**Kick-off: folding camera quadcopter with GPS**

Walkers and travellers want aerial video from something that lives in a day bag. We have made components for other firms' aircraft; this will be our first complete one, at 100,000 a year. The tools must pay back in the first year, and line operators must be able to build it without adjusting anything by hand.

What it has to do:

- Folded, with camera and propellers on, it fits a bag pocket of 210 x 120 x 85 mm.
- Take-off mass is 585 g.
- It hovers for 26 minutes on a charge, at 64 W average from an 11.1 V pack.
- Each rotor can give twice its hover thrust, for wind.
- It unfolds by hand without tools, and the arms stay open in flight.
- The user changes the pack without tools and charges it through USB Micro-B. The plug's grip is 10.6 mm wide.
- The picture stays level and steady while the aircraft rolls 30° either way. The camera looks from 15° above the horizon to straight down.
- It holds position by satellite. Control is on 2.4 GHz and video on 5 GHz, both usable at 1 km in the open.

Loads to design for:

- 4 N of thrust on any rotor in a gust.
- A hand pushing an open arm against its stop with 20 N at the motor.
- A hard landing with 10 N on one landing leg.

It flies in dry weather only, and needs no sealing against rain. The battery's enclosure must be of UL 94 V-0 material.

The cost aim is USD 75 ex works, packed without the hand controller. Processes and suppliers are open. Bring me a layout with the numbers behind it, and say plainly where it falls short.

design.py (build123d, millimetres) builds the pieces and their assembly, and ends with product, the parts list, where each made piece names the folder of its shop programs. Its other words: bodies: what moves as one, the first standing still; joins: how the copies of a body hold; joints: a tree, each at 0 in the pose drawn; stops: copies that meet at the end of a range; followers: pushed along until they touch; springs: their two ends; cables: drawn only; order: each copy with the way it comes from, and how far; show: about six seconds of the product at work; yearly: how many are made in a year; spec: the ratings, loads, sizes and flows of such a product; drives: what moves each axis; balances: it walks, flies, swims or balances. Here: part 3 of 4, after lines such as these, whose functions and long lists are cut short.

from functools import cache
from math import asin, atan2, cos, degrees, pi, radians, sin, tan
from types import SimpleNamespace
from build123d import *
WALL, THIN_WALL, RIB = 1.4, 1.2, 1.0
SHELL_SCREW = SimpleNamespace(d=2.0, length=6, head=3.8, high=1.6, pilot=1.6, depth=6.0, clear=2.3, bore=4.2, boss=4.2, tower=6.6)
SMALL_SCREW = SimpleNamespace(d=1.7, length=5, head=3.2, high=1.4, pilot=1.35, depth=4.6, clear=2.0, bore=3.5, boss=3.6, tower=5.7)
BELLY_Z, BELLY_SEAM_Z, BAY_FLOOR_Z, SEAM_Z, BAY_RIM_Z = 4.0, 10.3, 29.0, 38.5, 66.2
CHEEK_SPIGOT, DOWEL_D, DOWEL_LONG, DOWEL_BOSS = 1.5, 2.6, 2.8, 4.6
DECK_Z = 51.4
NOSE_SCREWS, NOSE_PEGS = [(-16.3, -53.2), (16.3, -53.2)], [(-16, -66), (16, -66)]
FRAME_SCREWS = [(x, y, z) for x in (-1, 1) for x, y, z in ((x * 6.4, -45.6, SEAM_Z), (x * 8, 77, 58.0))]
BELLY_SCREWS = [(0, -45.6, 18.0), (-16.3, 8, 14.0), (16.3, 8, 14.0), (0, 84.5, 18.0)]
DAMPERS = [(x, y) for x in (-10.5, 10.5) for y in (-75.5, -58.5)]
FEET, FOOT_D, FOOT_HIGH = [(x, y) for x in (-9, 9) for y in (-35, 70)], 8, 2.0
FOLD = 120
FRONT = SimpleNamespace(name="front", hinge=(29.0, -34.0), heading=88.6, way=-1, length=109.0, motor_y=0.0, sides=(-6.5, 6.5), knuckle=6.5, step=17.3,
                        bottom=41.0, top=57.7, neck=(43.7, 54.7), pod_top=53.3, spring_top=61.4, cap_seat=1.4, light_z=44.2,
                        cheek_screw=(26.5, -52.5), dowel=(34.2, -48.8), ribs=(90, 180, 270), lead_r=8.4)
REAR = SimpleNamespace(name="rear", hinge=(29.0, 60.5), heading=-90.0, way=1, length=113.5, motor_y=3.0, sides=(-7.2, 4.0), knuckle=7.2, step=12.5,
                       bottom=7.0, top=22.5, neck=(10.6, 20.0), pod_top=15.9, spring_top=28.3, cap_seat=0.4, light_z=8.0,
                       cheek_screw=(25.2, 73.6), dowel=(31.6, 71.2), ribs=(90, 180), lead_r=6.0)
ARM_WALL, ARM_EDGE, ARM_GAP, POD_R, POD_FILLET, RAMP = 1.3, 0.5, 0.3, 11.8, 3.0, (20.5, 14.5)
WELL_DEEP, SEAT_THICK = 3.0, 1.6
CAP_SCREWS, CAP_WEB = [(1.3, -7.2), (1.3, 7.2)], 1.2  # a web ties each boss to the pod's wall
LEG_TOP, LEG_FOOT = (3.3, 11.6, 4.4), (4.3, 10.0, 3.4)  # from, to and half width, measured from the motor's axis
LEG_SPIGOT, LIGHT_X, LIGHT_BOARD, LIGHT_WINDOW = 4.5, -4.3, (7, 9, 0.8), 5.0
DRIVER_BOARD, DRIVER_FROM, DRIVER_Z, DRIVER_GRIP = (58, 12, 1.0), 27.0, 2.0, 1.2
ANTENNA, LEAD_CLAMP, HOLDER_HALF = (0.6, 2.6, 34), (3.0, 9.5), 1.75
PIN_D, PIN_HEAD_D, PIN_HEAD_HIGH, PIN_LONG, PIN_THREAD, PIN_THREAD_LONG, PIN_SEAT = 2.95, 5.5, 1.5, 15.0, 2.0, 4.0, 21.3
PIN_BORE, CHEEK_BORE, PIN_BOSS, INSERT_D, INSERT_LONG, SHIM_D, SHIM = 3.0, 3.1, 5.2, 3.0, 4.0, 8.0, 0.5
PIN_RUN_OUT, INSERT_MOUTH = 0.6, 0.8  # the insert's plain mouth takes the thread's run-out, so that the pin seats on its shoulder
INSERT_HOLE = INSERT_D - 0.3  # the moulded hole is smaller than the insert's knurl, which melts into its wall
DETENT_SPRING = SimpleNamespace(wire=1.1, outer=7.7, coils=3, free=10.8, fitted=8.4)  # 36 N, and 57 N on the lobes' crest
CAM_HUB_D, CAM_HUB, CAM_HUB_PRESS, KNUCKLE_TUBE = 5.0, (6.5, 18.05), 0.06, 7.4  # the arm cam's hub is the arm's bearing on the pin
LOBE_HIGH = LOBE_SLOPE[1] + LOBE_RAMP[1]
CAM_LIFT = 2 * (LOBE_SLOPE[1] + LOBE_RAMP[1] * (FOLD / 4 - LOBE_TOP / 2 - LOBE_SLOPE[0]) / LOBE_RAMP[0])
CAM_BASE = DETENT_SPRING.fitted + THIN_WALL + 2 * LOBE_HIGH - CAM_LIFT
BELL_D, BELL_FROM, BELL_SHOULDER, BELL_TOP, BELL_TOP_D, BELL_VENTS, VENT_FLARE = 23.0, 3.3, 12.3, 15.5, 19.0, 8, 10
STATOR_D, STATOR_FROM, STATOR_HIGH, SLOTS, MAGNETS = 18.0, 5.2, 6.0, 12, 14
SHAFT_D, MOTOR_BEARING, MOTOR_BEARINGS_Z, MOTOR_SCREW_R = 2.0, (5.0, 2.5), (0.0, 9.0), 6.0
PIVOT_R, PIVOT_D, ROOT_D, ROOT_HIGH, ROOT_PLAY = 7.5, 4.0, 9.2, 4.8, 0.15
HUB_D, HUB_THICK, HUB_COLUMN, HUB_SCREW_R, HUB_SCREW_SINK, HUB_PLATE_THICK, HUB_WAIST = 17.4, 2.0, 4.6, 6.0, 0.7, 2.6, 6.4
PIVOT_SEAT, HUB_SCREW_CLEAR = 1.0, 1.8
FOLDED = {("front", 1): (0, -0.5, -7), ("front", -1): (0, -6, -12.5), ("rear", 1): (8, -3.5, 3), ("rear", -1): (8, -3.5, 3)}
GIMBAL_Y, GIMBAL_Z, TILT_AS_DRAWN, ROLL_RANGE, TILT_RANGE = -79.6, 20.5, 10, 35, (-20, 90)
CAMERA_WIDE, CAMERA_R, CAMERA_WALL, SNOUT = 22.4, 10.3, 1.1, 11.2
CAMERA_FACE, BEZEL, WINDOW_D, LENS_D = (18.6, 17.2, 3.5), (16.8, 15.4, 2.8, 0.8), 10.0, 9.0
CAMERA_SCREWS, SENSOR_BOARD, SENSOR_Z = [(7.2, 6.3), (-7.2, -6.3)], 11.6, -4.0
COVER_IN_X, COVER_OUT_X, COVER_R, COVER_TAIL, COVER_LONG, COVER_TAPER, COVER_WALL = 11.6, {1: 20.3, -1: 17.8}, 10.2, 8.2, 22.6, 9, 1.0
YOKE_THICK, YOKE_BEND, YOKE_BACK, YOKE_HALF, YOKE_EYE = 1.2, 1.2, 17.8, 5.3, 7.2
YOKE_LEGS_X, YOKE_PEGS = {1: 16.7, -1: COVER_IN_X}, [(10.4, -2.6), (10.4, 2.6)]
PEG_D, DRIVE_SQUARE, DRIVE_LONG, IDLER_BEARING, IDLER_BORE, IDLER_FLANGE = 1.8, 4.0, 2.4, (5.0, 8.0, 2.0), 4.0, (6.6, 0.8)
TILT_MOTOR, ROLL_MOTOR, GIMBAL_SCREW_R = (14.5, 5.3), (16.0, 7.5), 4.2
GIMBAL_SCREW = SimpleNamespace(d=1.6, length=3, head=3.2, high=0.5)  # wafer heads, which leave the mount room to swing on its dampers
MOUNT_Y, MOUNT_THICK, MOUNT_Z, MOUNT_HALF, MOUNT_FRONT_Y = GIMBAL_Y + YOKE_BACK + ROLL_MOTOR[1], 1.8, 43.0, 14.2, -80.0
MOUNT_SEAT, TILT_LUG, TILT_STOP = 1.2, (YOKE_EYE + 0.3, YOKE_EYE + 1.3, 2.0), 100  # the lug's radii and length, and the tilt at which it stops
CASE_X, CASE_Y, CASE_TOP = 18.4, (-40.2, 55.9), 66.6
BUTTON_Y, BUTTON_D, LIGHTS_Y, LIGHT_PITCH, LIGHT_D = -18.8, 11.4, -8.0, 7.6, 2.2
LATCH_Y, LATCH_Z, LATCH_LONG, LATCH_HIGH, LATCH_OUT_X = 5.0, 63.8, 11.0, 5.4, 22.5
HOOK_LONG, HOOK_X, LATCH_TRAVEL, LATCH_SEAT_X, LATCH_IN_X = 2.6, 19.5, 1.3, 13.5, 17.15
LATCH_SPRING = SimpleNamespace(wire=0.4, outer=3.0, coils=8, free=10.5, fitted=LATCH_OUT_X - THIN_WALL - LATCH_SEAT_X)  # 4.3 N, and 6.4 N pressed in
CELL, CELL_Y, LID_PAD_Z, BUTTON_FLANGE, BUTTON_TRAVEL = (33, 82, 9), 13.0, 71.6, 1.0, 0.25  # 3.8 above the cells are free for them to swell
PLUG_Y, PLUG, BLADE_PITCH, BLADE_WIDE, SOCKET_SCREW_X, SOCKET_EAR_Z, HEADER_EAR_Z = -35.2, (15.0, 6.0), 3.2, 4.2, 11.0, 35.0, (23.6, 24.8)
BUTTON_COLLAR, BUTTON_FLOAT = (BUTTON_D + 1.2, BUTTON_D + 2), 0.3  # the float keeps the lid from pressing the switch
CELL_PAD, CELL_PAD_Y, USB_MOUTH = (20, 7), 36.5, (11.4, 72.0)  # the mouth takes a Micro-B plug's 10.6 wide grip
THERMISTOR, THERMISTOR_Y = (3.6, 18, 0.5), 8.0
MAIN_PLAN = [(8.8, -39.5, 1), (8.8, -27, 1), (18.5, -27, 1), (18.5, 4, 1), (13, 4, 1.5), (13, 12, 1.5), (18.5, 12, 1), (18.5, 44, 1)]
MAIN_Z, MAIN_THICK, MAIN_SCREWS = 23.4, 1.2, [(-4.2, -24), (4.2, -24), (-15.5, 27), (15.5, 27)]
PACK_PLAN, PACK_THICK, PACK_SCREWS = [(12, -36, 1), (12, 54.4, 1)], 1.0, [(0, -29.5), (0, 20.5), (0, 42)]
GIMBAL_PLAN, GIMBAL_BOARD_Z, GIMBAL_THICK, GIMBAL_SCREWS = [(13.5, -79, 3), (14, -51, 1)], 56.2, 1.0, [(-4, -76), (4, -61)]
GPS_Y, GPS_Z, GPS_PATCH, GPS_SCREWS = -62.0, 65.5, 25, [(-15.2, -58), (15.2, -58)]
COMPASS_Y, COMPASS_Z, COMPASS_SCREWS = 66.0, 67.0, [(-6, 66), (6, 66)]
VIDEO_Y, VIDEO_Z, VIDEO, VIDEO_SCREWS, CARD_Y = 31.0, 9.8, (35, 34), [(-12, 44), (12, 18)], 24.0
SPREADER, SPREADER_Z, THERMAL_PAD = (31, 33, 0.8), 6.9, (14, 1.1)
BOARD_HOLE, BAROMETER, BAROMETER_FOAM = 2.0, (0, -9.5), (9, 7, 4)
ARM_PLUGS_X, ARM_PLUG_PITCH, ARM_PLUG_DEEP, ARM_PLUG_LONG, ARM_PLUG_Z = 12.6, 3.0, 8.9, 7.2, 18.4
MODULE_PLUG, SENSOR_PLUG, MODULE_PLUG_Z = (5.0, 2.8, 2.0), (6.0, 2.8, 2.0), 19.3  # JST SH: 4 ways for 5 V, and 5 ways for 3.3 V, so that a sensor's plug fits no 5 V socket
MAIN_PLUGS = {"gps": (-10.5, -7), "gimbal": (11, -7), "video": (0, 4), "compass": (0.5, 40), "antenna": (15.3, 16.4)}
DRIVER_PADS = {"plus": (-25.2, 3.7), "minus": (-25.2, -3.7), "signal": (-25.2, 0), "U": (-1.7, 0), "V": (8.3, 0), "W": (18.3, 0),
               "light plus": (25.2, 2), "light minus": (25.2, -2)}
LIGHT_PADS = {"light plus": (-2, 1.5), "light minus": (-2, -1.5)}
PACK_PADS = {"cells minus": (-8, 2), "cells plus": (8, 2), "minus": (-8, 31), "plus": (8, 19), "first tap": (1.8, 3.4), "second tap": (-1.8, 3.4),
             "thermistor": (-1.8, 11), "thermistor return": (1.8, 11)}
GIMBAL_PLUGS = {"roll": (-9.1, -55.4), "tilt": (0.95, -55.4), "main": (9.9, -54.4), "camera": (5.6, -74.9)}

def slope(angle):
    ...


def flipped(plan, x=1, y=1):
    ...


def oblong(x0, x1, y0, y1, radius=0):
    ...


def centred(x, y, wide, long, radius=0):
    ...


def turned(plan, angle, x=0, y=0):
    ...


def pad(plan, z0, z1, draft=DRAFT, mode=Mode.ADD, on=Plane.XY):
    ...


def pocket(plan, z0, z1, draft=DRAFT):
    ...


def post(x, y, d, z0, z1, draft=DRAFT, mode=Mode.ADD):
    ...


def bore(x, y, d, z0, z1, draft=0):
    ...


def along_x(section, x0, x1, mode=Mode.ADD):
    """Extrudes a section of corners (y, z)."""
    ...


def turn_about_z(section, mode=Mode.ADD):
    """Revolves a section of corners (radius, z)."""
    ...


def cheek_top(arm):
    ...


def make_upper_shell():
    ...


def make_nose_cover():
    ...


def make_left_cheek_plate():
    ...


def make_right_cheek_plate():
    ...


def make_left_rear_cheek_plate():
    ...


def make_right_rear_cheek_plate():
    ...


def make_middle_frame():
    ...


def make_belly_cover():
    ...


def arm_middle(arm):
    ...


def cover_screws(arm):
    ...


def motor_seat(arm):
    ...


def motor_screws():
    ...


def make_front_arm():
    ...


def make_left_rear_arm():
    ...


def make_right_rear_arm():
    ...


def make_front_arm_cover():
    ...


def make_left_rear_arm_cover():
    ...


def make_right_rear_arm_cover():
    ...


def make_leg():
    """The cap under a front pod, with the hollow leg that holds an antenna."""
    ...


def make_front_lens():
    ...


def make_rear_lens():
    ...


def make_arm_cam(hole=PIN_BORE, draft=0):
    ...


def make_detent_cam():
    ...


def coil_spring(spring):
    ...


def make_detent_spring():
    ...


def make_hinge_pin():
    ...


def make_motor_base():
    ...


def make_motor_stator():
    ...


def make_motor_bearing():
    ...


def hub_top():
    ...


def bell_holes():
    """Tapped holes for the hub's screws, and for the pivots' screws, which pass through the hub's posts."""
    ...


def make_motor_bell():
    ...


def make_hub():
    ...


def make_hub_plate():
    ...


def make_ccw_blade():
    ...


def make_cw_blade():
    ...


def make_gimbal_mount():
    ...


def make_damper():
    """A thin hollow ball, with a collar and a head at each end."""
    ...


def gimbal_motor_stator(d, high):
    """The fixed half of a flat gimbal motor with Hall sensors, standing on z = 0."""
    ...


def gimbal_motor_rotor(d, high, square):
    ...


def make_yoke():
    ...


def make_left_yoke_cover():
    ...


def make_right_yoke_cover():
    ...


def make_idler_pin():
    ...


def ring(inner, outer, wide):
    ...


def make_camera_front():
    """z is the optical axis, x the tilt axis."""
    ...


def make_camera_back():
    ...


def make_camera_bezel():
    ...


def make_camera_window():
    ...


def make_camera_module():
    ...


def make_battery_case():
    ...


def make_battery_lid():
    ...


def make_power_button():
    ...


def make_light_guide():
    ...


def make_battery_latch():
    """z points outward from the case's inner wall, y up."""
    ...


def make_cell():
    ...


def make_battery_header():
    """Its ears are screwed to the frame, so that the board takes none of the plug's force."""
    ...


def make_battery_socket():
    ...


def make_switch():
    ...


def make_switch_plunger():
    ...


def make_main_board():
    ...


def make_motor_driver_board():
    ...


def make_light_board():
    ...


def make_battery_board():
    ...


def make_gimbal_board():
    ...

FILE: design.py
def make_gps_module():
    with BuildPart() as module:
        pad(centred(0, 0, GPS_PATCH + 2, GPS_PATCH + 2, 1), -1, 0, 0)
        pad(centred(0, GPS_SCREWS[0][1] - GPS_Y, 2 * GPS_SCREWS[1][0] + 4, 4.4, 2), -1, 0, 0)
        pad(centred(0, 0, GPS_PATCH, GPS_PATCH, 2.5), 0, 4, 0)
        post(0, 1.5, 2.5, 4, 4.5, 20)
        pad(centred(0, -2, 16, 13, 0.5), -1, -3, 0)
        pad(centred(0, 10.5, 7, 4), -1, -3.2, 0)
        for x, y in GPS_SCREWS:
            bore(x, y - GPS_Y, BOARD_HOLE, -1, 0)
    return module.part


def make_compass_module():
    with BuildPart() as module:
        pad(centred(0, 0, 17, 9, 1), -1, 0, 0)
        pad(centred(0, 1, 3, 3), 0, 0.9, 0)
        pad(centred(0, -2, 6, 4), -1, -3.9, 0)
        for x, y in COMPASS_SCREWS:
            bore(x, y - COMPASS_Y, BOARD_HOLE, -1, 0)
    return module.part


def make_video_module():
    with BuildPart() as module:
        pad(centred(0, 0, *VIDEO, 1.5), 0, 1, 0)
        pad(centred(0, 0, THERMAL_PAD[0], THERMAL_PAD[0]), 0, SPREADER_Z + SPREADER[2] + THERMAL_PAD[1] - VIDEO_Z, 0)
        pad(centred(-VIDEO[0] / 2 + 5.5, CARD_Y - VIDEO_Y, 14, 12), 1, 2.6, 0)  # microSD socket
        pad(centred(6, 7, 16, 13, 0.5), 1, 2.7, 0)
        pad(centred(2, -VIDEO[1] / 2 + 2.2, 12, 4), 1, 3.4, 0)
        for x, y in VIDEO_SCREWS:
            bore(x, y - VIDEO_Y, BOARD_HOLE, 0, 1)
    return module.part


def make_heat_spreader():
    with BuildPart() as plate:
        pad(centred(0, 0, *SPREADER[:2], 2), 0, SPREADER[2], 0)
        for x, y in VIDEO_SCREWS:
            bore(x, y - VIDEO_Y, SMALL_SCREW.boss + 0.4, 0, SPREADER[2])
    return plate.part


def make_barometer_foam():
    """It keeps light and draught off the barometer, and lets the air's pressure through."""
    wide, long, thick = BAROMETER_FOAM
    with BuildPart() as foam:
        pad(centred(0, 0, wide, long), 0, thick, 0)
        pocket(centred(0, 0, wide - 2, long - 3), 0, 1.2, 0)
    return foam.part


def make_arm_plug():
    """What stands out of its socket of a Micro-Fit 3.0 plug, with the latch."""
    with BuildPart() as plug:
        pad(centred(0, 0, 6.85, 7.2, 0.3), 0, ARM_PLUG_LONG, 0)
        along_x([(3.5, 3), (4.4, 0), (5.2, 0), (5.2, 7), (4.4, 7), (4.3, 4.5), (3.5, 4.5)], -1.6, 1.6)
    return plug.part


def lead_clamp_thick(arm):
    """What the power leads leave of the gap between the driver's holder and the arm's outer wall."""
    return (arm.sides[1] - arm.sides[0]) / 2 - ARM_WALL - HOLDER_HALF - 1.45


def make_lead_clamp(arm):
    return slab(LEAD_CLAMP[0], lead_clamp_thick(arm), LEAD_CLAMP[1])


def slab(wide, long, thick):
    with BuildPart() as piece:
        pad(centred(0, 0, wide, long), 0, thick, 0)
    return piece.part


# Standard parts
def pan_screw(d, length, head, high, point):
    with BuildPart() as screw:
        turn_about_z([(0, -length), (d * (0.1 if point else 0.38), -length), (d / 2, d * (0.8 if point else 0.12) - length), (d / 2, 0), (head / 2, 0),
                      (head / 2, high * 0.45), (head * 0.32, high), (0, high)])
        for angle in (0, 90):
            pocket(turned(centred(0, 0, head * 0.52, d * 0.26), angle), high, high * 0.4, 0)
    return screw.part


def tapping_screw(size):
    return pan_screw(size.d, size.length, size.head, size.high, True)


def make_insert():
    with BuildPart() as insert:
        turn_about_z(oblong(PIN_THREAD / 2, (INSERT_D + INSERT_HOLE) / 4, -INSERT_LONG, 0))
        bore(0, 0, PIN_THREAD + 0.1, 0, -INSERT_MOUTH)
    return insert.part


def make_foot():
    with BuildPart() as foot:
        turn_about_z([(0, -FOOT_HIGH), (FOOT_D * 0.42, -FOOT_HIGH), (FOOT_D / 2, 0), (0, 0)])
    return foot.part


# Places
CORNERS = [(FRONT, 1), (FRONT, -1), (REAR, 1), (REAR, -1)]
DOWN = Rot(180, 0, 0)  # a screw driven upward
GIMBAL = Pos(0, GIMBAL_Y, GIMBAL_Z)
CAMERA = GIMBAL * Rot(90 + TILT_AS_DRAWN, 0, 0)


def corner_name(arm, side):
    return f"{arm.name} {'left' if side > 0 else 'right'}"


def on_arm(arm, side, x=0, y=0, z=0):
    return Pos(side * arm.hinge[0], arm.hinge[1], 0) * Rot(0, 0, 90 + side * (arm.heading - 90)) * Pos(x, side * y, z)


def on_pod(arm, side, x=0, y=0, z=0):
    return on_arm(arm, side, arm.length + x, arm.motor_y + y, z)


def on_hinge(arm, side, below, angle=0):
    return on_arm(arm, side, z=arm.spring_top - below) * Rot(0, 0, side * arm.way * angle)


def on_hub(arm, side, x=0, y=0, z=0):
    """x runs outboard along the hub, from the top of the bell."""
    return on_pod(arm, side, z=motor_seat(arm) + BELL_TOP) * Rot(0, 0, side * (90 * arm.way + FOLDED[arm.name, side][0])) * Pos(x, y, z)


def on_blade(arm, side, outer):
    pivot = on_hub(arm, side, PIVOT_R if outer else -PIVOT_R, 0, HUB_THICK + ROOT_PLAY + ROOT_HIGH / 2).position
    return Pos(pivot) * Rot(0, 0, 90 * arm.way + side * FOLDED[arm.name, side][1 + outer])


def on_driver(arm, side):
    """The motor driver stands on edge in the arm's channel."""
    long, high, thick = DRIVER_BOARD
    return on_arm(arm, side, DRIVER_FROM + long / 2, arm_middle(arm), arm.bottom + DRIVER_Z + high / 2) * Rot(90, 0, 0) * Pos(0, 0, -thick / 2)


def on_lead_clamp(arm, side):
    x, y = cover_screws(arm)[0]
    return on_arm(arm, side, x + LEAD_CLAMP[0] / 2, y + arm.way * (HOLDER_HALF + lead_clamp_thick(arm) / 2), arm.bottom + 3.2)


def on_latch(side, x):
    return Location(Plane((side * x, LATCH_Y, LATCH_Z), x_dir=(0, side, 0), z_dir=(side, 0, 0)))


def on_yoke(side, x, y=0, z=0):
    """z points outward along the tilt axis, x backward."""
    return GIMBAL * Location(Plane((side * x, y, z), x_dir=(0, 1, 0), z_dir=(side, 0, 0)))


def on_roll_axis(y, way, x=0):
    return Location(Plane((x, y, GIMBAL_Z), x_dir=(1, 0, 0), z_dir=(0, way, 0)))


def on_arm_plug(arm, side):
    """z points out of the main board's socket, y downward."""
    edge = MAIN_PLAN[2 if arm is FRONT else -1][1]
    return Location(Plane((side * ARM_PLUGS_X, edge, ARM_PLUG_Z), x_dir=(arm.way, 0, 0), z_dir=(0, arm.way, 0)))


def on_module_plug(name):
    if name == "gimbal board":
        return Pos(GIMBAL_PLUGS["main"][0], GIMBAL_PLUGS["main"][1] + 2.6, GIMBAL_BOARD_Z + GIMBAL_THICK + MODULE_PLUG[1] / 2) * Rot(-90, 0, 0)
    if name == "video module":
        return Pos(-1, VIDEO_Y - VIDEO[1] / 2 + 0.2, VIDEO_Z + 1 + MODULE_PLUG[1] / 2) * Rot(90, 0, 0)
    x, y = MAIN_PLUGS[name]
    return Pos(-x, y + 0.45, MODULE_PLUG_Z) * DOWN


def antenna_place(side):
    """It lies on the drafted front wall of the leg's hollow."""
    foot, mouth = LEG_FOOT[0] + THIN_WALL, LEG_TOP[0] + THIN_WALL
    lean = atan2(foot - mouth, FRONT.bottom + THIN_WALL - 3)
    return on_pod(FRONT, side, foot, 0, 3) * Rot(0, -degrees(lean), 0) * Pos(ANTENNA[0] / 2, 0, 4)


if __name__ == "__main__":
    shell_screw, small_screw = tapping_screw(SHELL_SCREW), tapping_screw(SMALL_SCREW)
    motor_screw, (hub_screw, pivot_screw) = pan_screw(2, 4, 4, 1.6, False), (pan_screw(1.6, length, 3.2, 1.3, False) for length in (4, 10))
    gimbal_screw = pan_screw(**vars(GIMBAL_SCREW), point=False)
    front_arm, front_cover, leg, front_lens, rear_lens, antenna = make_front_arm(), make_front_arm_cover(), make_leg(), make_front_lens(), make_rear_lens(), slab(*ANTENNA)
    pin, insert, shim = make_hinge_pin(), make_insert(), ring(CAM_HUB_D - CAM_HUB_PRESS, SHIM_D, SHIM)
    arm_cam, detent_cam, detent_spring = make_arm_cam(), make_detent_cam(), make_detent_spring()
    motor_base, motor_stator, motor_bearing, motor_bell = make_motor_base(), make_motor_stator(), make_motor_bearing(), make_motor_bell()
    hub, hub_plate, cw_blade, ccw_blade = make_hub(), make_hub_plate(), make_cw_blade(), make_ccw_blade()
    driver, light_board, damper, foot = make_motor_driver_board(), make_light_board(), make_damper(), make_foot()
    cell, latch, latch_spring = make_cell(), make_battery_latch(), coil_spring(LATCH_SPRING)
    sides, fronts, rears = (1, -1), CORNERS[:2], CORNERS[2:]
    idler_x, cells_top = -CAMERA_WIDE / 2 + 0.4, BAY_FLOOR_Z + THIN_WALL + 3 * CELL[2]

    assembly = Compound(children=[
        Pos(0, 0, 0) * make_upper_shell(),  # Upper shell-1

        Pos(0, 0, 0) * make_nose_cover(),  # Nose cover-1
        Pos(0, 0, 0) * make_middle_frame(),  # Middle frame-1
        Pos(0, 0, 0) * make_belly_cover(),  # Belly cover-1
        Pos(0, 0, 0) * make_left_cheek_plate(),  # Left cheek plate-1
        Pos(0, 0, 0) * make_right_cheek_plate(),  # Right cheek plate-1
        Pos(0, 0, 0) * make_left_rear_cheek_plate(),  # Left rear cheek plate-1
        Pos(0, 0, 0) * make_right_rear_cheek_plate(),  # Right rear cheek plate-1
        *[Pos(x, y, FOOT_HIGH) * foot for x, y in FEET],  # Belly pad
        *[Pos(x, y, z - WALL) * DOWN * shell_screw for x, y, z in FRAME_SCREWS],  # Frame screw
        *[Pos(x, y, z - WALL) * DOWN * shell_screw for x, y, z in BELLY_SCREWS],  # Belly screw
        *[Pos(side * arm.cheek_screw[0], arm.cheek_screw[1], cheek_top(arm) - CHEEK_SPIGOT - WALL) * DOWN * shell_screw for arm, side in CORNERS],  # Cheek screw
        *[Pos(x, y, DECK_Z) * DOWN * small_screw for x, y in NOSE_SCREWS],  # Nose screw

        *[on_hinge(*c, PIN_SEAT) * pin for c in CORNERS],  # Hinge pin
        *[on_hinge(*c, PIN_SEAT - PIN_LONG) * DOWN * insert for c in CORNERS],  # Hinge insert
        *[on_hinge(*c, DETENT_SPRING.fitted) * detent_spring for c in CORNERS],  # Detent spring
        *[on_hinge(*c, DETENT_SPRING.fitted + THIN_WALL, FOLD / 2) * detent_cam for c in CORNERS],  # Detent cam
        *[on_hinge(*c, CAM_BASE) * arm_cam for c in CORNERS],  # Arm cam
        *[on_arm(arm, side, z=arm.neck[0] - SHIM) * shim for arm, side in CORNERS],  # Hinge shim

        *[on_arm(*c) * front_arm for c in fronts],  # Front arm
        on_arm(REAR, 1) * make_left_rear_arm(),  # Left rear arm-1
        on_arm(REAR, -1) * make_right_rear_arm(),  # Right rear arm-1
        *[on_arm(*c) * front_cover for c in fronts],  # Front arm cover
        on_arm(REAR, 1) * make_left_rear_arm_cover(),  # Left rear arm cover-1
        on_arm(REAR, -1) * make_right_rear_arm_cover(),  # Right rear arm cover-1
        *[on_arm(arm, side, x, y, arm.bottom + 1.5) * DOWN * small_screw for arm, side in CORNERS for x, y in cover_screws(arm)],  # Arm cover screw
        *[on_pod(*c) * leg for c in fronts],  # Leg
        *[on_pod(*c, LIGHT_X, 0, FRONT.bottom + THIN_WALL) * front_lens for c in fronts],  # Front light lens
        *[antenna_place(side) * antenna for side in sides],  # Strip antenna
        *[on_pod(*c) * rear_lens for c in rears],  # Rear light lens
        *[on_pod(arm, side, x, y, arm.bottom + arm.cap_seat) * DOWN * small_screw for arm, side in CORNERS for x, y in CAP_SCREWS],  # Pod screw
        *[on_pod(arm, side, LIGHT_X, 0, arm.light_z + LIGHT_BOARD[2]) * DOWN * light_board for arm, side in CORNERS],  # Light board
        *[on_driver(*c) * driver for c in CORNERS],  # Motor driver board
        *[on_lead_clamp(*c) * make_lead_clamp(FRONT) for c in fronts],  # Front lead clamp
        *[on_lead_clamp(*c) * make_lead_clamp(REAR) for c in rears],  # Rear lead clamp

        *[on_pod(arm, side, z=motor_seat(arm)) * motor_base for arm, side in CORNERS],  # Motor base
        *[on_pod(arm, side, z=motor_seat(arm)) * motor_stator for arm, side in CORNERS],  # Motor stator
        *[on_pod(arm, side, z=motor_seat(arm) + z) * motor_bearing for arm, side in CORNERS for z in MOTOR_BEARINGS_Z],  # Motor bearing
        *[on_hub(*c, z=-BELL_TOP) * motor_bell for c in CORNERS],  # Motor bell
        *[on_pod(arm, side, x, y, motor_seat(arm) - SEAT_THICK) * DOWN * motor_screw for arm, side in CORNERS for x, y in motor_screws()],  # Motor screw, locking patch
        *[on_hub(*c) * hub for c in CORNERS],  # Propeller hub
        *[on_hub(*c, 0, y, HUB_THICK - HUB_SCREW_SINK) * hub_screw for c in CORNERS for y in (-HUB_SCREW_R, HUB_SCREW_R)],  # Hub screw, locking patch
        *[on_hub(*c, z=hub_top()) * hub_plate for c in CORNERS],  # Hub plate
        *[on_hub(*c, x, 0, hub_top() + PIVOT_SEAT) * pivot_screw for c in CORNERS for x in (-PIVOT_R, PIVOT_R)],  # Pivot screw, locking patch
        *[on_blade(*c, outer) * cw_blade for c in ((FRONT, 1), (REAR, -1)) for outer in (0, 1)],  # Propeller blade CW
        *[on_blade(*c, outer) * ccw_blade for c in ((FRONT, -1), (REAR, 1)) for outer in (0, 1)],  # Propeller blade CCW

        Pos(0, 0, MAIN_Z) * Rot(0, 180, 0) * make_main_board(),  # Main board-1
        *[Pos(x, y, MAIN_Z - MAIN_THICK) * DOWN * small_screw for x, y in MAIN_SCREWS],  # Main board screw
        Pos(0, PLUG_Y, MAIN_Z) * make_battery_header(),  # Battery header-1
        *[Pos(side * SOCKET_SCREW_X, PLUG_Y, HEADER_EAR_Z[0]) * DOWN * small_screw for side in sides],  # Header screw
        Pos(*BAROMETER, MAIN_Z - MAIN_THICK) * DOWN * make_barometer_foam(),  # Barometer foam-1
        *[on_arm_plug(*c) * make_arm_plug() for c in CORNERS],  # Arm plug
        *[on_module_plug(name) * slab(*MODULE_PLUG) for name in ("gimbal", "video", "gimbal board", "video module")],  # Module plug
        *[on_module_plug(name) * slab(*SENSOR_PLUG) for name in ("gps", "compass")],  # Sensor plug
        Pos(0, GPS_Y, GPS_Z) * make_gps_module(),  # GPS module-1
        *[Pos(x, y, GPS_Z - 1) * DOWN * small_screw for x, y in GPS_SCREWS],  # GPS screw
        Pos(0, COMPASS_Y, COMPASS_Z) * make_compass_module(),  # Compass module-1
        *[Pos(x, y, COMPASS_Z - 1) * DOWN * small_screw for x, y in COMPASS_SCREWS],  # Compass screw
        Pos(0, VIDEO_Y, VIDEO_Z) * make_video_module(),  # Video module-1
        Pos(0, VIDEO_Y, SPREADER_Z) * make_heat_spreader(),  # Heat spreader-1
        Pos(0, VIDEO_Y, SPREADER_Z + SPREADER[2]) * slab(THERMAL_PAD[0], *THERMAL_PAD),  # Thermal pad-1
        *[Pos(x, y, VIDEO_Z + 1) * small_screw for x, y in VIDEO_SCREWS],  # Video screw
        Pos(0, 0, GIMBAL_BOARD_Z) * make_gimbal_board(),  # Gimbal board-1
        *[Pos(x, y, GIMBAL_BOARD_Z + GIMBAL_THICK) * small_screw for x, y in GIMBAL_SCREWS],  # Gimbal board screw

        *[Pos(x, y, (MOUNT_Z + WALL + DECK_Z) / 2) * damper for x, y in DAMPERS],  # Gimbal damper
        Pos(0, 0, 0) * make_gimbal_mount(),  # Gimbal mount-1
        on_roll_axis(MOUNT_Y, -1) * gimbal_motor_stator(*ROLL_MOTOR),  # Roll motor stator-1
        on_roll_axis(MOUNT_Y, -1) * gimbal_motor_rotor(*ROLL_MOTOR, False),  # Roll motor rotor-1
        *[on_roll_axis(MOUNT_Y + MOUNT_SEAT, 1, x) * gimbal_screw for x in (-GIMBAL_SCREW_R, GIMBAL_SCREW_R)],  # Roll motor screw, locking patch
        GIMBAL * make_yoke(),  # Yoke-1
        *[on_roll_axis(GIMBAL_Y + YOKE_BACK - YOKE_THICK, -1, x) * gimbal_screw for x in (-GIMBAL_SCREW_R, GIMBAL_SCREW_R)],  # Yoke screw, locking patch
        on_yoke(1, YOKE_LEGS_X[1]) * Rot(0, 0, 90) * DOWN * gimbal_motor_stator(*TILT_MOTOR),  # Tilt motor stator-1
        CAMERA * Pos(YOKE_LEGS_X[1], 0, 0) * Rot(0, -90, 0) * gimbal_motor_rotor(*TILT_MOTOR, True),  # Tilt motor rotor-1
        *[on_yoke(1, YOKE_LEGS_X[1] + YOKE_THICK, 0, z) * gimbal_screw for z in (-GIMBAL_SCREW_R, GIMBAL_SCREW_R)],  # Tilt motor screw, locking patch
        on_yoke(-1, COVER_IN_X + YOKE_THICK) * DOWN * make_idler_pin(),  # Idler pin-1
        on_yoke(-1, COVER_IN_X + YOKE_THICK + IDLER_FLANGE[1] + 0.3) * DOWN * ring(IDLER_BORE - 0.5, IDLER_BORE, 5.5),  # Lead sleeve-1
        GIMBAL * Pos(idler_x, 0, 0) * Rot(0, 90, 0) * ring(IDLER_BEARING[0], IDLER_BEARING[0] + 1, IDLER_BEARING[2]),  # Idler bearing inner ring-1
        GIMBAL * Pos(idler_x, 0, 0) * Rot(0, 90, 0) * ring(IDLER_BEARING[0] + 1.1, *IDLER_BEARING[1:]),  # Idler bearing outer ring-1
        on_yoke(1, COVER_IN_X) * make_left_yoke_cover(),  # Left yoke cover-1
        on_yoke(-1, COVER_IN_X) * make_right_yoke_cover(),  # Right yoke cover-1
        CAMERA * make_camera_front(),  # Camera front-1
        CAMERA * make_camera_back(),  # Camera back-1
        CAMERA * make_camera_module(),  # Camera module-1
        CAMERA * Pos(0, 0, SNOUT - BEZEL[3]) * make_camera_bezel(),  # Camera bezel-1
        CAMERA * Pos(0, 0, SNOUT - BEZEL[3]) * make_camera_window(),  # Camera window-1
        *[CAMERA * Pos(x, y, -THIN_WALL) * DOWN * small_screw for x, y in CAMERA_SCREWS],  # Camera screw

        Pos(0, 0, 0) * make_battery_case(),  # Battery case-1
        Pos(0, 0, 0) * make_battery_lid(),  # Battery lid-1
        *[Pos(0, CELL_Y, BAY_FLOOR_Z + THIN_WALL + k * CELL[2]) * cell for k in range(3)],  # Battery cell
        Pos(0, CELL_PAD_Y, cells_top) * slab(*CELL_PAD, CASE_TOP - cells_top),  # Cell pad-1
        Pos(0, THERMISTOR_Y, cells_top) * slab(*THERMISTOR),  # Cell thermistor-1
        Pos(0, PLUG_Y, BAY_FLOOR_Z) * make_battery_socket(),  # Battery socket-1
        *[Pos(side * SOCKET_SCREW_X, PLUG_Y, SOCKET_EAR_Z + 1) * small_screw for side in sides],  # Socket screw
        Pos(0, 0, CASE_TOP) * make_battery_board(),  # Battery board-1
        *[Pos(x, y, CASE_TOP) * DOWN * small_screw for x, y in PACK_SCREWS],  # Battery board screw
        Pos(0, BUTTON_Y, CASE_TOP + PACK_THICK) * make_switch(),  # Power switch-1
        Pos(0, BUTTON_Y, CASE_TOP + PACK_THICK) * make_switch_plunger(),  # Switch plunger-1
        Pos(0, BUTTON_Y, 0) * make_power_button(),  # Power button-1
        Pos(0, 0, 0) * make_light_guide(),  # Light guide-1
        *[on_latch(side, LATCH_IN_X) * latch for side in sides],  # Battery latch
        *[on_latch(side, LATCH_SEAT_X) * latch_spring for side in sides],  # Latch spring
    ])


GREY, BLACK = "#5d6266 paint", "#1b1b1d plastic"


def made(folder, material, finish):
    return {"folder": folder, "material": material, "finish": finish}


def bought(name, grams, finish, **more):
    return {"bought": name, "grams": grams, "finish": finish, **more}


def tapped(d, pitch, places, z0, z1):
    return [{"male": False, "d": d, "pitch": pitch, "from": [x, y, z0], "to": [x, y, z1]} for x, y in places]


ROTOR_MOTOR = "brushless outrunner motor 1806, 1200 rpm/V, 11.1 V 12 A, sensorless"
ROLL_UNIT, TILT_UNIT = "brushless gimbal motor 1604, 5 V 0.3 A, with Hall encoder", "brushless gimbal motor 1403, 5 V 0.3 A, with Hall encoder"
TACT_SWITCH, IDLER = "tactile switch 5.2 x 5.2 x 2, 12 V 50 mA", "ball bearing MR85 5 x 8 x 2"
GIMBAL_HOLES = [(-GIMBAL_SCREW_R, 0), (GIMBAL_SCREW_R, 0)]
pieces = {
    **{name: made(name.lower().replace(" ", "_"), "PC-ABS", GREY) for name in (
        "Upper shell", "Nose cover", "Middle frame", "Belly cover", "Left cheek plate", "Right cheek plate", "Left rear cheek plate", "Right rear cheek plate",
        "Front arm", "Left rear arm", "Right rear arm", "Front arm cover", "Left rear arm cover", "Right rear arm cover", "Leg")},
    **{name: made(name.lower().replace(" ", "_"), "PC-ABS V0", GREY) for name in ("Battery lid", "Power button")},
    **{name: made(name.lower().replace(" ", "_"), "PC", BLACK) for name in ("Gimbal mount", "Left yoke cover", "Right yoke cover", "Camera front", "Camera back")},
    "Camera bezel": made("camera_bezel", "PC", "#0e0e10 plastic"),
    "Battery case": {**made("battery_case", "PC-ABS V0", "#3c3f42 plastic"), "set": True},
    "Battery latch": made("battery_latch", "PC-ABS V0", "#55595d plastic"),
    "Light guide": made("light_guide", "PC", "#e8ecef plastic"),  # a clear V-0 grade
    "Front light lens": made("front_lens", "PC", "#e8ecef plastic"),
    "Rear light lens": made("rear_lens", "PC", "#e8ecef plastic"),
    "Propeller hub": made("hub", "PA6-GF30", BLACK),
    "Hub plate": made("hub_plate", "PA6-GF30", BLACK),
    "Propeller blade CW": made("cw_blade", "PA6-GF30", "#3f4144 plastic"),
    "Propeller blade CCW": made("ccw_blade", "PA6-GF30", "#3f4144 plastic"),
    # The cams go in with a lithium grease on lobes and bore
    **{name: made(name.lower().replace(" ", "_"), "alloy steel 42CrMo4", "blackened steel") for name in ("Detent cam", "Arm cam")},
    "Gimbal damper": made("damper", "silicone", "black rubber"),  # 30 Shore A
    "Hinge pin": {**made("hinge_pin", "bolt steel 23MnB4", "zinc steel"),
                  "threads": [{"male": True, "d": PIN_THREAD, "pitch": 0.4, "from": [0, 0, PIN_LONG + PIN_RUN_OUT], "to": [0, 0, PIN_LONG + PIN_THREAD_LONG]}]},
    "Detent spring": made("detent_spring", "stainless steel 304", "stainless steel"),
    "Latch spring": made("latch_spring", "stainless steel 304", "stainless steel"),
    "Yoke": made("yoke", "aluminium 5052-H32", "#1b1b1d paint"),
    "Heat spreader": made("heat_spreader", "aluminium 5052-H32", "aluminium"),
    "Idler pin": made("idler_pin", "brass C360", "brass"),
    **{name: made(name.lower().replace(" ", "_"), "FR4", "green") for name in ("Main board", "Motor driver board", "Light board", "Battery board", "Gimbal board")},
    **{name: {"bought": "TAPPING 2x6"} for name in ("Frame screw", "Belly screw", "Cheek screw")},
    **{name: {"bought": "TAPPING 1.7x5"} for name in ("Nose screw", "Arm cover screw", "Pod screw", "Header screw", "Main board screw", "GPS screw",
                                                      "Video screw", "Gimbal board screw", "Camera screw", "Socket screw", "Battery board screw")},
    "Compass screw": {"bought": "TAPPING 1.7x5", "finish": "stainless steel"},  # austenitic, so that it leaves the compass alone
    # These come with a dry patch on the thread, as a liquid lock would crack the polycarbonate round them
    "Motor screw, locking patch": {"bought": "ISO7045 M2x4"},
    "Hub screw, locking patch": {"bought": "ISO7045 M1.6x4", "finish": "blackened steel"},
    "Pivot screw, locking patch": {"bought": "ISO7045 M1.6x10", "finish": "blackened steel"},
    **{name: bought("wafer head screw M1.6 x 3, cross recess, head 3.2 x 0.5", 0.07, "zinc steel",
                    threads=[{"male": True, "d": GIMBAL_SCREW.d, "pitch": 0.35, "from": [0, 0, 0], "to": [0, 0, -GIMBAL_SCREW.length]}])
       for name in ("Roll motor screw, locking patch", "Yoke screw, locking patch", "Tilt motor screw, locking patch")},
    "Hinge insert": bought("knurled heat-set insert M2, 3 x 4, with a plain mouth", 0.13, "brass", material="brass C360",
                           threads=tapped(PIN_THREAD, 0.4, [(0, 0)], -INSERT_MOUTH, -INSERT_LONG)),
    "Hinge shim": bought("nylon thrust washer 5 x 8 x 0.5", 0.02, "black plastic", material="PA6"),
    "Belly pad": {"bought": "FOOT 8x2"},
    "Motor base": bought(ROTOR_MOTOR, 1.5, "#1b1b1d paint", threads=tapped(2, 0.4, motor_screws(), 0, 3)),
    "Motor stator": bought(ROTOR_MOTOR, 9.5, "copper"),
    "Motor bearing": bought(ROTOR_MOTOR, 0.25, "steel"),
    "Motor bell": bought(ROTOR_MOTOR, 8.5, "aluminium", threads=tapped(1.6, 0.35, bell_holes(), BELL_TOP, BELL_TOP - 2.2)),
    "Roll motor stator": bought(ROLL_UNIT, 4, "#1b1b1d paint", threads=tapped(1.6, 0.35, GIMBAL_HOLES, 0, 3)),
    "Roll motor rotor": bought(ROLL_UNIT, 3.5, "#1b1b1d paint", threads=tapped(1.6, 0.35, GIMBAL_HOLES, ROLL_MOTOR[1], ROLL_MOTOR[1] * 0.65 + 0.1)),
    "Tilt motor stator": bought(TILT_UNIT, 2.5, "#1b1b1d paint", threads=tapped(1.6, 0.35, GIMBAL_HOLES, 0, 3)),
    "Tilt motor rotor": bought(TILT_UNIT, 2.5, "#1b1b1d paint"),
    "Idler bearing inner ring": bought(IDLER, 0.1, "steel"),
    "Idler bearing outer ring": bought(IDLER, 0.2, "steel"),
    "Camera module": bought("4K camera module with M8 lens and inertial sensor, 3.3 V 0.5 W", 4, "black plastic"),
    "Camera window": bought("coated cover glass, round, 10 x 0.5", 0.1, "clear", material="glass"),
    "GPS module": bought("GPS receiver module with 25 mm ceramic patch antenna, 3.3 V 0.15 W", 12, "#c9a98a plastic"),
    "Compass module": bought("three-axis magnetometer module, I2C, 3.3 V", 0.8, "green plastic"),
    "Video module": bought("5 GHz Wi-Fi video module with microSD slot, 5 V 2 W", 11, "green plastic"),
    "Thermal pad": bought("silicone thermal pad 14 x 14 x 1.5, squeezed to 1.1", 0.5, "blue rubber", material="silicone"),
    "Strip antenna": bought("printed strip antenna 2.4 / 5 GHz with coaxial lead", 0.6, "black plastic"),
    "Battery cell": bought("lithium-polymer pouch cell 3.7 V 2.8 Ah 15C", 52, "aluminium"),
    "Battery header": bought("keyed battery blade header with ears, 4 blades, 40 A", 2, "black plastic"),
    "Battery socket": bought("keyed battery blade socket, 4 ways, 40 A, V-0 housing", 2, "black plastic"),
    "Front lead clamp": bought("self-adhesive foam pad 3 x 9.5 x 3, squeezed to 2", 0.01, "black rubber", material="foam"),
    "Rear lead clamp": bought("self-adhesive foam pad 3 x 9.5 x 2, squeezed to 1.1", 0.01, "black rubber", material="foam"),
    "Lead sleeve": bought("silicone sleeve 4 x 0.25, cut to 5.5 and slit", 0.01, "black rubber", material="silicone"),
    "Cell pad": bought("self-adhesive soft polyurethane foam pad 20 x 7 x 13, squeezed to 9.4", 0.06, "black rubber", material="foam"),
    "Cell thermistor": bought("film thermistor NTC 10k, 3.6 x 18 x 0.5, with leads", 0.1, "#c98a2a plastic"),
    "Barometer foam": bought("self-adhesive open-cell foam cover 9 x 7 x 4", 0.01, "black rubber", material="foam"),
    "Arm plug": bought("keyed latching plug Micro-Fit 3.0, 4 ways, 8.5 A a contact", 0.5, "black plastic"),
    "Module plug": bought("keyed plug JST SH, 4 ways, 1 A", 0.05, "white plastic"),
    "Sensor plug": bought("keyed plug JST SH, 5 ways, 1 A", 0.06, "white plastic"),
    "Power switch": bought(TACT_SWITCH, 0.1, "steel"),
    "Switch plunger": bought(TACT_SWITCH, 0.01, "black plastic"),
}

UP, UNDER, FORE, AFT = (0, 0, 1), (0, 0, -1), (0, -1, 0), (0, 1, 0)
PACK_LIFT, BLADE_OVERSWING = 50, (126.5, 111)  # the inner and the outer blade swing so far past their running place, until they meet the hub


def some(name, count, group=0):
    """The copies of a piece that belong to one group of that count."""
    return [f"{name}-{group * count + k + 1}" for k in range(count)]


def point(place):
    return [round(v, 3) + 0 for v in place.position]


def way_of(place):
    return [round(v, 4) + 0 for v in place.z_axis.direction]


def put(copies, way=None, travel=30, **more):
    step = {"put": [copies] if isinstance(copies, str) else copies, **more}
    return {**step, "from": list(way), "travel": travel} if way else step


def join(first, others, how):
    return [[first, other, how] for other in others]


def limb(k):
    """The names of what makes up one arm."""
    arm, side = CORNERS[k]
    front, hand, n = arm is FRONT, "Left" if side > 0 else "Right", k + 1
    return SimpleNamespace(
        k=k, n=n, arm=arm, side=side, front=front, name=corner_name(arm, side), turn=side * arm.way,
        beam=f"Front arm-{n}" if front else f"{hand} rear arm-1", cover=f"Front arm cover-{n}" if front else f"{hand} rear arm cover-1",
        cap=f"Leg-{n}" if front else f"Rear light lens-{n - 2}", cheek="Upper shell-1" if front else "Middle frame-1",
        clamp=f"{arm.name.title()} lead clamp-{k % 2 + 1}", extras=[f"Front light lens-{n}", f"Strip antenna-{n}"] if front else [],
        motor=[f"Motor base-{n}", f"Motor stator-{n}", *some("Motor bearing", 2, k)],
        blades=some("Propeller blade CW" if side * arm.way < 0 else "Propeller blade CCW", 2, k // 2))


def blade_name(a, outer):
    return f"{a.name} {'outer' if outer else 'inner'} blade"


def blade_way(a, outer):
    return -a.turn if outer else a.turn


def blade_thrown_out(a, outer):
    hub, *blades = FOLDED[a.arm.name, a.side]
    return blade_way(a, outer) * 90 + a.side * (hub - blades[outer])


LIMBS = [limb(k) for k in range(4)]
OPEN = {f"{a.name} fold": a.turn * FOLD for a in LIMBS}
FRONT_OPEN, REAR_OPEN = dict(list(OPEN.items())[:2]), dict(list(OPEN.items())[2:])
CAMERA_COPIES = ["Camera front-1", "Camera back-1", "Camera module-1", "Camera bezel-1", "Camera window-1", *some("Camera screw", 2),
                 "Tilt motor rotor-1", "Idler bearing outer ring-1"]
bodies = {
    "fuselage": ["Upper shell-1"],
    "yoke": ["Yoke-1", "Roll motor rotor-1", *some("Yoke screw, locking patch", 2), "Tilt motor stator-1", *some("Tilt motor screw, locking patch", 2),
             "Idler pin-1", "Lead sleeve-1", "Idler bearing inner ring-1", "Left yoke cover-1", "Right yoke cover-1"],
    "camera": CAMERA_COPIES,
    "battery": ["Battery case-1", "Battery lid-1", *some("Battery cell", 3), "Cell pad-1", "Cell thermistor-1", "Battery socket-1", *some("Socket screw", 2),
                "Battery board-1", *some("Battery board screw", 3), "Power switch-1", "Light guide-1", *some("Latch spring", 2)],
    "button": ["Power button-1", "Switch plunger-1"],
    "left latch": ["Battery latch-1"],
    "right latch": ["Battery latch-2"],
}
joins = [
    *join("Belly cover-1", some("Belly pad", 4), "glue"), ["Thermal pad-1", "Heat spreader-1", "glue"], ["Barometer foam-1", "Main board-1", "glue"],
    ["Battery header-1", "Main board-1", "solder"], ["Power switch-1", "Battery board-1", "solder"],
    *join("Upper shell-1", some("Gimbal damper", 4), "snap"), *join("Gimbal mount-1", some("Gimbal damper", 4), "snap"),
    ["Idler pin-1", "Yoke-1", "glue"],
    ["Lead sleeve-1", "Idler pin-1", "press"],
    *join("Yoke-1", ["Left yoke cover-1", "Right yoke cover-1"], "glue"),
    *join("Camera front-1", ["Camera bezel-1", "Camera window-1", "Camera module-1", "Tilt motor rotor-1"], "glue"),
    ["Battery lid-1", "Battery case-1", "weld"],  # by ultrasound
    ["Light guide-1", "Battery lid-1", "glue"],
    ["Battery cell-1", "Battery case-1", "glue"], *join("Battery cell-2", ["Battery cell-1", "Battery cell-3"], "glue"),
    *join("Battery cell-3", ["Cell pad-1", "Cell thermistor-1"], "glue"),
]
joints = [
    {"name": "roll", "type": "hinge", "on": "fuselage", "moves": "yoke", "at": point(GIMBAL), "axis": AFT, "range": [-ROLL_RANGE, ROLL_RANGE]},
    {"name": "tilt", "type": "hinge", "on": "yoke", "moves": "camera", "at": point(GIMBAL), "axis": [1, 0, 0], "range": [end - TILT_AS_DRAWN for end in TILT_RANGE]},
    {"name": "battery", "type": "slide", "on": "fuselage", "moves": "battery", "at": [0, CELL_Y, SEAM_Z], "axis": UP, "range": [0, PACK_LIFT], "comes_out": True,
     "holds_by": ["Battery latch-1", "Upper shell-1"], "after": {**FRONT_OPEN, "left latch": LATCH_TRAVEL, "right latch": LATCH_TRAVEL}},
    {"name": "button", "type": "slide", "on": "battery", "moves": "button", "at": [0, BUTTON_Y, LID_PAD_Z], "axis": UNDER, "range": [-BUTTON_FLOAT, BUTTON_TRAVEL],
     "holds_by": ["Switch plunger-1", "Power switch-1"]},  # the button only lies on the plunger, which stays behind when the button floats up
]
stops = [
    {"joint": "battery", "at": 0, "between": ["Battery case-1", "Middle frame-1"]},
    {"joint": "button", "at": -BUTTON_FLOAT, "between": ["Power button-1", "Battery lid-1"]},
    {"joint": "button", "at": BUTTON_TRAVEL, "between": ["Switch plunger-1", "Power switch-1"]},
]
drives = [
    {"joint": "roll", "by": ["Roll motor stator-1", "Roll motor rotor-1"], "rated": 0.005, "peak": 0.008, "speed": 100},
    {"joint": "tilt", "by": ["Tilt motor stator-1", "Tilt motor rotor-1"], "rated": 0.003, "peak": 0.005, "speed": 100},
]
springs, followers = [], []
for n, side, name in ((1, 1, "left latch"), (2, -1, "right latch")):
    joints.append({"name": name, "type": "slide", "on": "battery", "moves": name, "at": point(on_latch(side, CASE_X)), "axis": [-side, 0, 0], "range": [0, LATCH_TRAVEL]})
    stops += [{"joint": name, "at": end, "between": [f"Battery latch-{n}", "Battery lid-1"]} for end in (0, LATCH_TRAVEL)]
    springs.append({"copy": f"Latch spring-{n}", "from": ["battery", point(on_latch(side, LATCH_SEAT_X))],
                    "to": [name, point(on_latch(side, LATCH_SEAT_X + LATCH_SPRING.fitted))]})
for a in LIMBS:
    corner, fold, cam, rotor = (a.arm, a.side), f"{a.name} fold", f"{a.name} detent", f"{a.name} rotor"
    bodies[f"{a.name} arm"] = [a.beam, a.cover, a.cap, *a.extras, *a.motor, f"Arm cam-{a.n}", f"Hinge shim-{a.n}", f"Light board-{a.n}", f"Motor driver board-{a.n}", a.clamp,
                               *some("Arm cover screw", 2, a.k), *some("Pod screw", 2, a.k), *some("Motor screw, locking patch", 3, a.k)]
    bodies[cam] = [f"Detent cam-{a.n}"]
    bodies[rotor] = [f"Motor bell-{a.n}", f"Propeller hub-{a.n}", f"Hub plate-{a.n}", *some("Hub screw, locking patch", 2, a.k),
                     *some("Pivot screw, locking patch", 2, a.k)]
    joins.append([f"Hinge insert-{a.n}", a.cheek, "press"])
    joins += join(f"Arm cam-{a.n}", [a.beam, f"Hinge shim-{a.n}"], "press")
    joins += [[f"Light board-{a.n}", a.cap, "glue"], [a.clamp, a.beam, "glue"], *join(a.cap, a.extras, "glue")]
    joints += [
        {"name": fold, "type": "hinge", "on": "fuselage", "moves": f"{a.name} arm", "at": point(on_hinge(*corner, CAM_BASE)), "axis": UP, "range": sorted([0, OPEN[fold]]),
         "holds_by": [f"Detent cam-{a.n}", f"Arm cam-{a.n}"], **({} if a.front else {"after": FRONT_OPEN})},
        {"name": cam, "type": "slide", "on": "fuselage", "moves": cam, "at": point(on_hinge(*corner, DETENT_SPRING.fitted)), "axis": UP,
         "range": [CAM_LIFT - LOBE_HIGH, CAM_LIFT + 0.2]},
        {"name": rotor, "type": "hinge", "on": f"{a.name} arm", "moves": rotor, "at": point(on_hub(*corner)), "axis": UP, "after": OPEN}]
    stops += [{"joint": fold, "at": end, "between": [a.beam, a.cheek]} for end in (0, OPEN[fold])]
    followers.append({"joint": cam, "between": [f"Detent cam-{a.n}", f"Arm cam-{a.n}"], "toward": -1})
    springs.append({"copy": f"Detent spring-{a.n}", "from": ["fuselage", point(on_hinge(*corner, 0))], "to": [cam, point(on_hinge(*corner, DETENT_SPRING.fitted))]})
    drives.append({"joint": rotor, "by": [f"Motor stator-{a.n}", f"Motor bell-{a.n}"], "rated": 0.03, "peak": 0.06, "speed": 8000 * 6})
    for outer in (0, 1):
        name = blade_name(a, outer)
        bodies[name] = [a.blades[outer]]
        end = blade_thrown_out(a, outer) + blade_way(a, outer) * BLADE_OVERSWING[outer]
        joints.append({"name": name, "type": "hinge", "on": rotor, "moves": name, "at": point(on_blade(*corner, outer)), "axis": UP,
                       "range": sorted([0, end]), "after": OPEN})
        stops.append({"joint": name, "at": end, "between": [a.blades[outer], f"Propeller hub-{a.n}"]})


# Order of assembly
def propeller_steps(a):
    return [put(f"Propeller hub-{a.n}", UP), put(some("Hub screw, locking patch", 2, a.k), UP), *(put(blade, UP) for blade in a.blades), put(f"Hub plate-{a.n}", UP),
            put(some("Pivot screw, locking patch", 2, a.k), UP)]


def arm_steps(a):
    cap = [put(a.cap), *(put(extra, UP, 45) for extra in a.extras), put(f"Light board-{a.n}", UP)]
    return [{"group": f"{a.name} cap", "steps": cap},
            {"group": f"{a.name} arm", "steps": [
                put(a.beam), put(f"Arm cam-{a.n}", UP), put(f"Hinge shim-{a.n}", UNDER),
                put([*a.motor, f"Motor bell-{a.n}"], UP), put(some("Motor screw, locking patch", 3, a.k), UNDER), put(f"Motor driver board-{a.n}", UNDER),
                put(a.clamp, UNDER), put(a.cover, UNDER), put(some("Arm cover screw", 2, a.k), UNDER), put(f"@{a.name} cap", UNDER),
                put(some("Pod screw", 2, a.k), UNDER, 50), *([] if a.front else propeller_steps(a))]}]


def hinge_steps(pair, plates):
    """The aircraft lies on its back, so that springs and cams stay in their pockets. A pin's thread starts while its spring is still free, and draws the hinge together."""
    return [*(put(some(name, 2, pair), UNDER) for name in ("Hinge insert", "Detent spring", "Detent cam")),
            *(put(f"@{a.name} arm", UNDER, 45) for a in LIMBS[2 * pair:2 * pair + 2]),
            put(plates, UNDER), put(some("Hinge pin", 2, pair), UNDER), put(some("Cheek screw", 2, pair), UNDER)]


LENS_WAY, LENS_BACK, LEFT, RIGHT = way_of(CAMERA), way_of(CAMERA * DOWN), (1, 0, 0), (-1, 0, 0)
order = [
    *(step for a in LIMBS for step in arm_steps(a)),
    {"group": "nose", "steps": [put("Nose cover-1"), put("GPS module-1", UNDER, 35), put(some("GPS screw", 2), UNDER, 35)]},
    {"group": "camera", "steps": [
        put("Camera front-1"), put("Camera bezel-1", LENS_WAY), put("Camera window-1", LENS_WAY), put("Camera module-1", LENS_BACK),
        put(["Tilt motor rotor-1", "Tilt motor stator-1"], LENS_BACK),
        put(["Idler bearing outer ring-1", "Idler bearing inner ring-1"], LENS_BACK), put("Camera back-1", LENS_BACK), put(some("Camera screw", 2), LENS_BACK)]},
    {"group": "gimbal", "steps": [
        put("Gimbal mount-1"), put(["Roll motor stator-1", "Roll motor rotor-1"], FORE), put(some("Roll motor screw, locking patch", 2), AFT), put("Yoke-1", FORE),
        put(some("Yoke screw, locking patch", 2), FORE), put("@camera", FORE), put(some("Tilt motor screw, locking patch", 2), LEFT),
        put("Idler pin-1", RIGHT), put("Lead sleeve-1", RIGHT), put("Left yoke cover-1", LEFT), put("Right yoke cover-1", RIGHT), put(some("Gimbal damper", 4), UP)]},
    {"group": "main board", "steps": [put("Main board-1"), put("Battery header-1", UP), put("Barometer foam-1", UNDER)]},
    {"group": "belly", "steps": [
        put("Belly cover-1"), put(some("Belly pad", 4), UNDER), put("Heat spreader-1", UP), put("Thermal pad-1", UP),
        put("Video module-1", UP), put(some("Video screw", 2), UP), put("Module plug-4", path=[[0, -3, 0], [0, 0, 20]])]},
    {"group": "battery board", "steps": [put("Battery board-1"), put(["Power switch-1", "Switch plunger-1"], UP)]},
    {"group": "battery lid", "steps": [
        put("Battery lid-1"), put(some("Battery latch", 2), UNDER), put(some("Latch spring", 2), UNDER), put("Power button-1", UNDER), put("Light guide-1", UNDER),
        put("@battery board", UNDER), put(some("Battery board screw", 3), UNDER)]},
    {"group": "aircraft", "steps": [
        # The dampers are pulled through the open deck, and the gimbal's leads plugged into its board, before the nose covers both
        put("Upper shell-1"), put("@gimbal", UNDER), put("Gimbal board-1", UP), put(some("Gimbal board screw", 2), UP), put("Module plug-3", path=[[0, 3, 0], [0, 0, 20]]),
        put("@nose", UP, 40), put(some("Nose screw", 2), UNDER, 50), put("Compass module-1", UNDER, 35), put(some("Compass screw", 2), UNDER, 35),
        *hinge_steps(0, ["Left cheek plate-1", "Right cheek plate-1"]),
        put("Middle frame-1", UNDER, 65), put(some("Frame screw", 4), UNDER, 55), put("@main board", UNDER), put(some("Main board screw", 4), UNDER),
        put(some("Header screw", 2), UNDER), *hinge_steps(1, ["Left rear cheek plate-1", "Right rear cheek plate-1"]),
        put(some("Arm plug", 2), path=[[0, -7, 0], [0, 0, -30]]), put(some("Arm plug", 2, 1), path=[[0, 7, 0], [0, 0, -30]]),
        # The video module's leads are long enough to be plugged in while the belly lies beside the frame
        put(some("Module plug", 2) + some("Sensor plug", 2), UNDER), put("@belly", UNDER), put(some("Belly screw", 4), UNDER)]},
    put("Battery case-1"), put("Battery socket-1", UP, 45), put(some("Socket screw", 2), UP, 45), *(put(cell, UP, 45) for cell in some("Battery cell", 3)),
    # The leads are soldered while the lid's board lies beside the case, and fold in under it
    put("Cell thermistor-1", UP), put("Cell pad-1", UP), put("@battery lid", UP),
    # The pack is pushed into the finished aircraft from above, with the front arms open, and the latches' ramps give way.
    put("@aircraft", UNDER, PACK_LIFT, aside={"Battery latch-1": [-LATCH_TRAVEL, 0, 0], "Battery latch-2": [LATCH_TRAVEL, 0, 0]}),
    *(step for a in LIMBS[:2] for step in propeller_steps(a)),
]

THROWN_OUT = {blade_name(a, outer): blade_thrown_out(a, outer) for a in LIMBS for outer in (0, 1)}

spin = lambda turns: {f"{a.name} rotor": a.turn * 360 * turns for a in LIMBS}
show = [
    {"move": FRONT_OPEN, "seconds": 1}, {"move": REAR_OPEN, "seconds": 1}, {"move": THROWN_OUT, "seconds": 0.7}, {"light": True, "seconds": 0.3},
    {"move": {**spin(2), "tilt": 70, "roll": 25}, "seconds": 1.3, "steady": True},
    {"move": {**spin(4), "tilt": 20, "roll": -25}, "seconds": 1.2, "steady": True},
    {"move": {**spin(6), "tilt": 0, "roll": 0}, "seconds": 1, "steady": True},
]

# Wiring
# 11.1 V, 5.8 A in hover and 31 A with all four motors at peak torque: three cells, 14 AWG leads, the pack's 40 A fuse and its switches, the 40 A blade plug,
# and the main board's planes to each arm's plug.
# 5 V, 2 A: the main board's step-down converter, for the gimbal board (0.4 A) and the video module with the camera (0.5 A).
# 3.3 V, 0.6 A: one regulator on the main board for processor, inertial sensor, barometer, receiver, GPS and compass; one on the gimbal board.
# Each rotor motor, 7.5 A at peak torque: the driver board in its arm, by the motor's own three 22 AWG leads, which are soldered to it.
# The driver takes plus and minus (20 AWG) and throttle through the hinge, and switches the arm's light. A foam pad presses these three leads on the arm's wall.
# All four arm plugs are pinned alike, as their sockets are: 1 plus, 2 minus, 3 throttle. The plugs pass the frame's ducts, so that an arm comes wired and tested.
# The arm's leads leave it beside the pin, inside the hollow of the lower cheek. In front they unwind as the arm opens; behind, a loose bow gives the 11 that they take.
# Roll and tilt motor with their Hall sensors: the gimbal board's two drivers, each by a 7-way flat cable, 4 wide, in a socket of its own.
# The camera: its inertial sensor to the gimbal board by a 5-way flat cable, 3 wide.
# Both pass a slit sleeve in the hollow idler pin, the bundle's slim plug end first, and hang in a bow about the roll axis.
# GPS, compass, gimbal board and video module: a four-core lead each to the main board. The legs' antennas: coaxial leads to video module and receiver.
# The video module's three leads lie loose in the belly for 75 or more, so that the belly can be laid beside the frame.
# The pack's leads all rise at its front end and run back under the board, so that the lid can lie beside the case while they are soldered.
# The power button wakes the pack's monitor, which closes the switches; pressed again, it has them opened, which cuts all drives.
BEND = 3.3  # a lead's bend radius, in diameters
POWER_D, PHASE_D, SIGNAL_D, LIGHT_LEAD_D, COAX_D, FOUR_CORE_D, BUNDLE_D, FLAT_THICK = 1.3, 1.1, 0.7, 0.6, 0.8, 1.2, 1.0, 0.3  # over thin fluoropolymer insulation
PACK_LEAD_D, PACK_LEAD_Z, PACK_LEAD_RISE, THERMISTOR_LEAD_D = 2.4, 63.0, 5, 0.5


def lead(d, colour, *runs):
    """A cable bent round its corners. A run is a body and the corners that lie on it; from one run to the next the cable hangs free."""
    through = []
    for body, corners in runs:
        corners = [Vector(corner) for corner in corners]
        ways = [(b - a).normalized() for a, b in zip(corners, corners[1:])]
        through.append((body, corners[0], ways[0]))
        for at, into, out in zip(corners[1:], ways, ways[1:]):
            reach = BEND * d * slope(into.get_angle(out) / 2)
            through += [(body, at - into * reach, into), (body, at + out * reach, out)] if reach > 0.1 else [(body, at, out)]
        through.append((body, corners[-1], ways[-1]))
    return {"d": d, "finish": f"{colour} rubber", "through": [[body, [round(v, 2) for v in at], [round(v, 3) for v in way]] for body, at, way in through]}


def along_arm(a, corners):
    return f"{a.name} arm", [on_arm(a.arm, a.side, *corner).position for corner in corners]


def arm_lead(a, d, colour, in_arm, in_fuselage=(), pin=None, straight=0):
    """The corners are the left arm's, along the arm and then in the fuselage. The plug isn't mirrored: the lead ends at its pin, after a straight length."""
    if not pin:
        return lead(d, colour, along_arm(a, in_arm))
    row, column = divmod(pin - 1, 2)
    contact = on_arm_plug(a.arm, a.side) * Pos((0.5 - column) * ARM_PLUG_PITCH, (row - 0.5) * ARM_PLUG_PITCH, ARM_PLUG_LONG)
    return lead(d, colour, along_arm(a, in_arm), ("fuselage", [*flipped(in_fuselage, a.side), (contact * Pos(0, 0, straight)).position, contact.position]))


def driver_pad(arm, name, face=1):
    x, z = DRIVER_PADS[name]
    return DRIVER_FROM + DRIVER_BOARD[0] / 2 + x, arm_middle(arm) + face * DRIVER_BOARD[2] / 2, arm.bottom + DRIVER_Z + DRIVER_BOARD[1] / 2 + z


def winding(arm, k):
    return arm.length - 7, arm.motor_y + k * 1.1, motor_seat(arm) + STATOR_FROM - 1.1


def light_pad(a, name):
    x, y = LIGHT_PADS[name]
    return a.arm.length + LIGHT_X + x, a.arm.motor_y - a.side * y, a.arm.light_z + LIGHT_BOARD[2]


def light_leads(a):
    """The light's board faces down and isn't mirrored, so that its two leads cross in the left arms."""
    return [(LIGHT_LEAD_D, colour, [driver_pad(a.arm, name), *LIGHT_WAYS[a.arm.name, name], *LIGHT_WAYS_IN_POD[a.arm.name, a.side, name], light_pad(a, name)])
            for name, colour in (("light plus", "red"), ("light minus", "black"))]


def plug_end(name):
    return (on_module_plug(name) * Pos(0, 0, MODULE_PLUG[2])).position


def flex_mouth(name):
    x, y = GIMBAL_PLUGS[name]
    return x, y + (-3.8 if name == "camera" else 3.8), GIMBAL_BOARD_Z + GIMBAL_THICK + 1


def sensor_pad(y):
    return (CAMERA * Pos(0.6 - SENSOR_BOARD / 2, y, SENSOR_Z)).position


def cell_tab(k, side, x=9):
    return side * x, CELL_Y - CELL[1] / 2 - 1.6, BAY_FLOOR_Z + THIN_WALL + (k + 0.5) * CELL[2] + 0.15


def pack_lead(d, colour, name, *corners):
    """It runs back over the cells, clear of their swelling, and rises to its pad."""
    x, y = PACK_PADS[name]
    return lead(d, colour, ("battery", [*corners, (x, y - PACK_LEAD_RISE, PACK_LEAD_Z), (x, y, CASE_TOP)]))
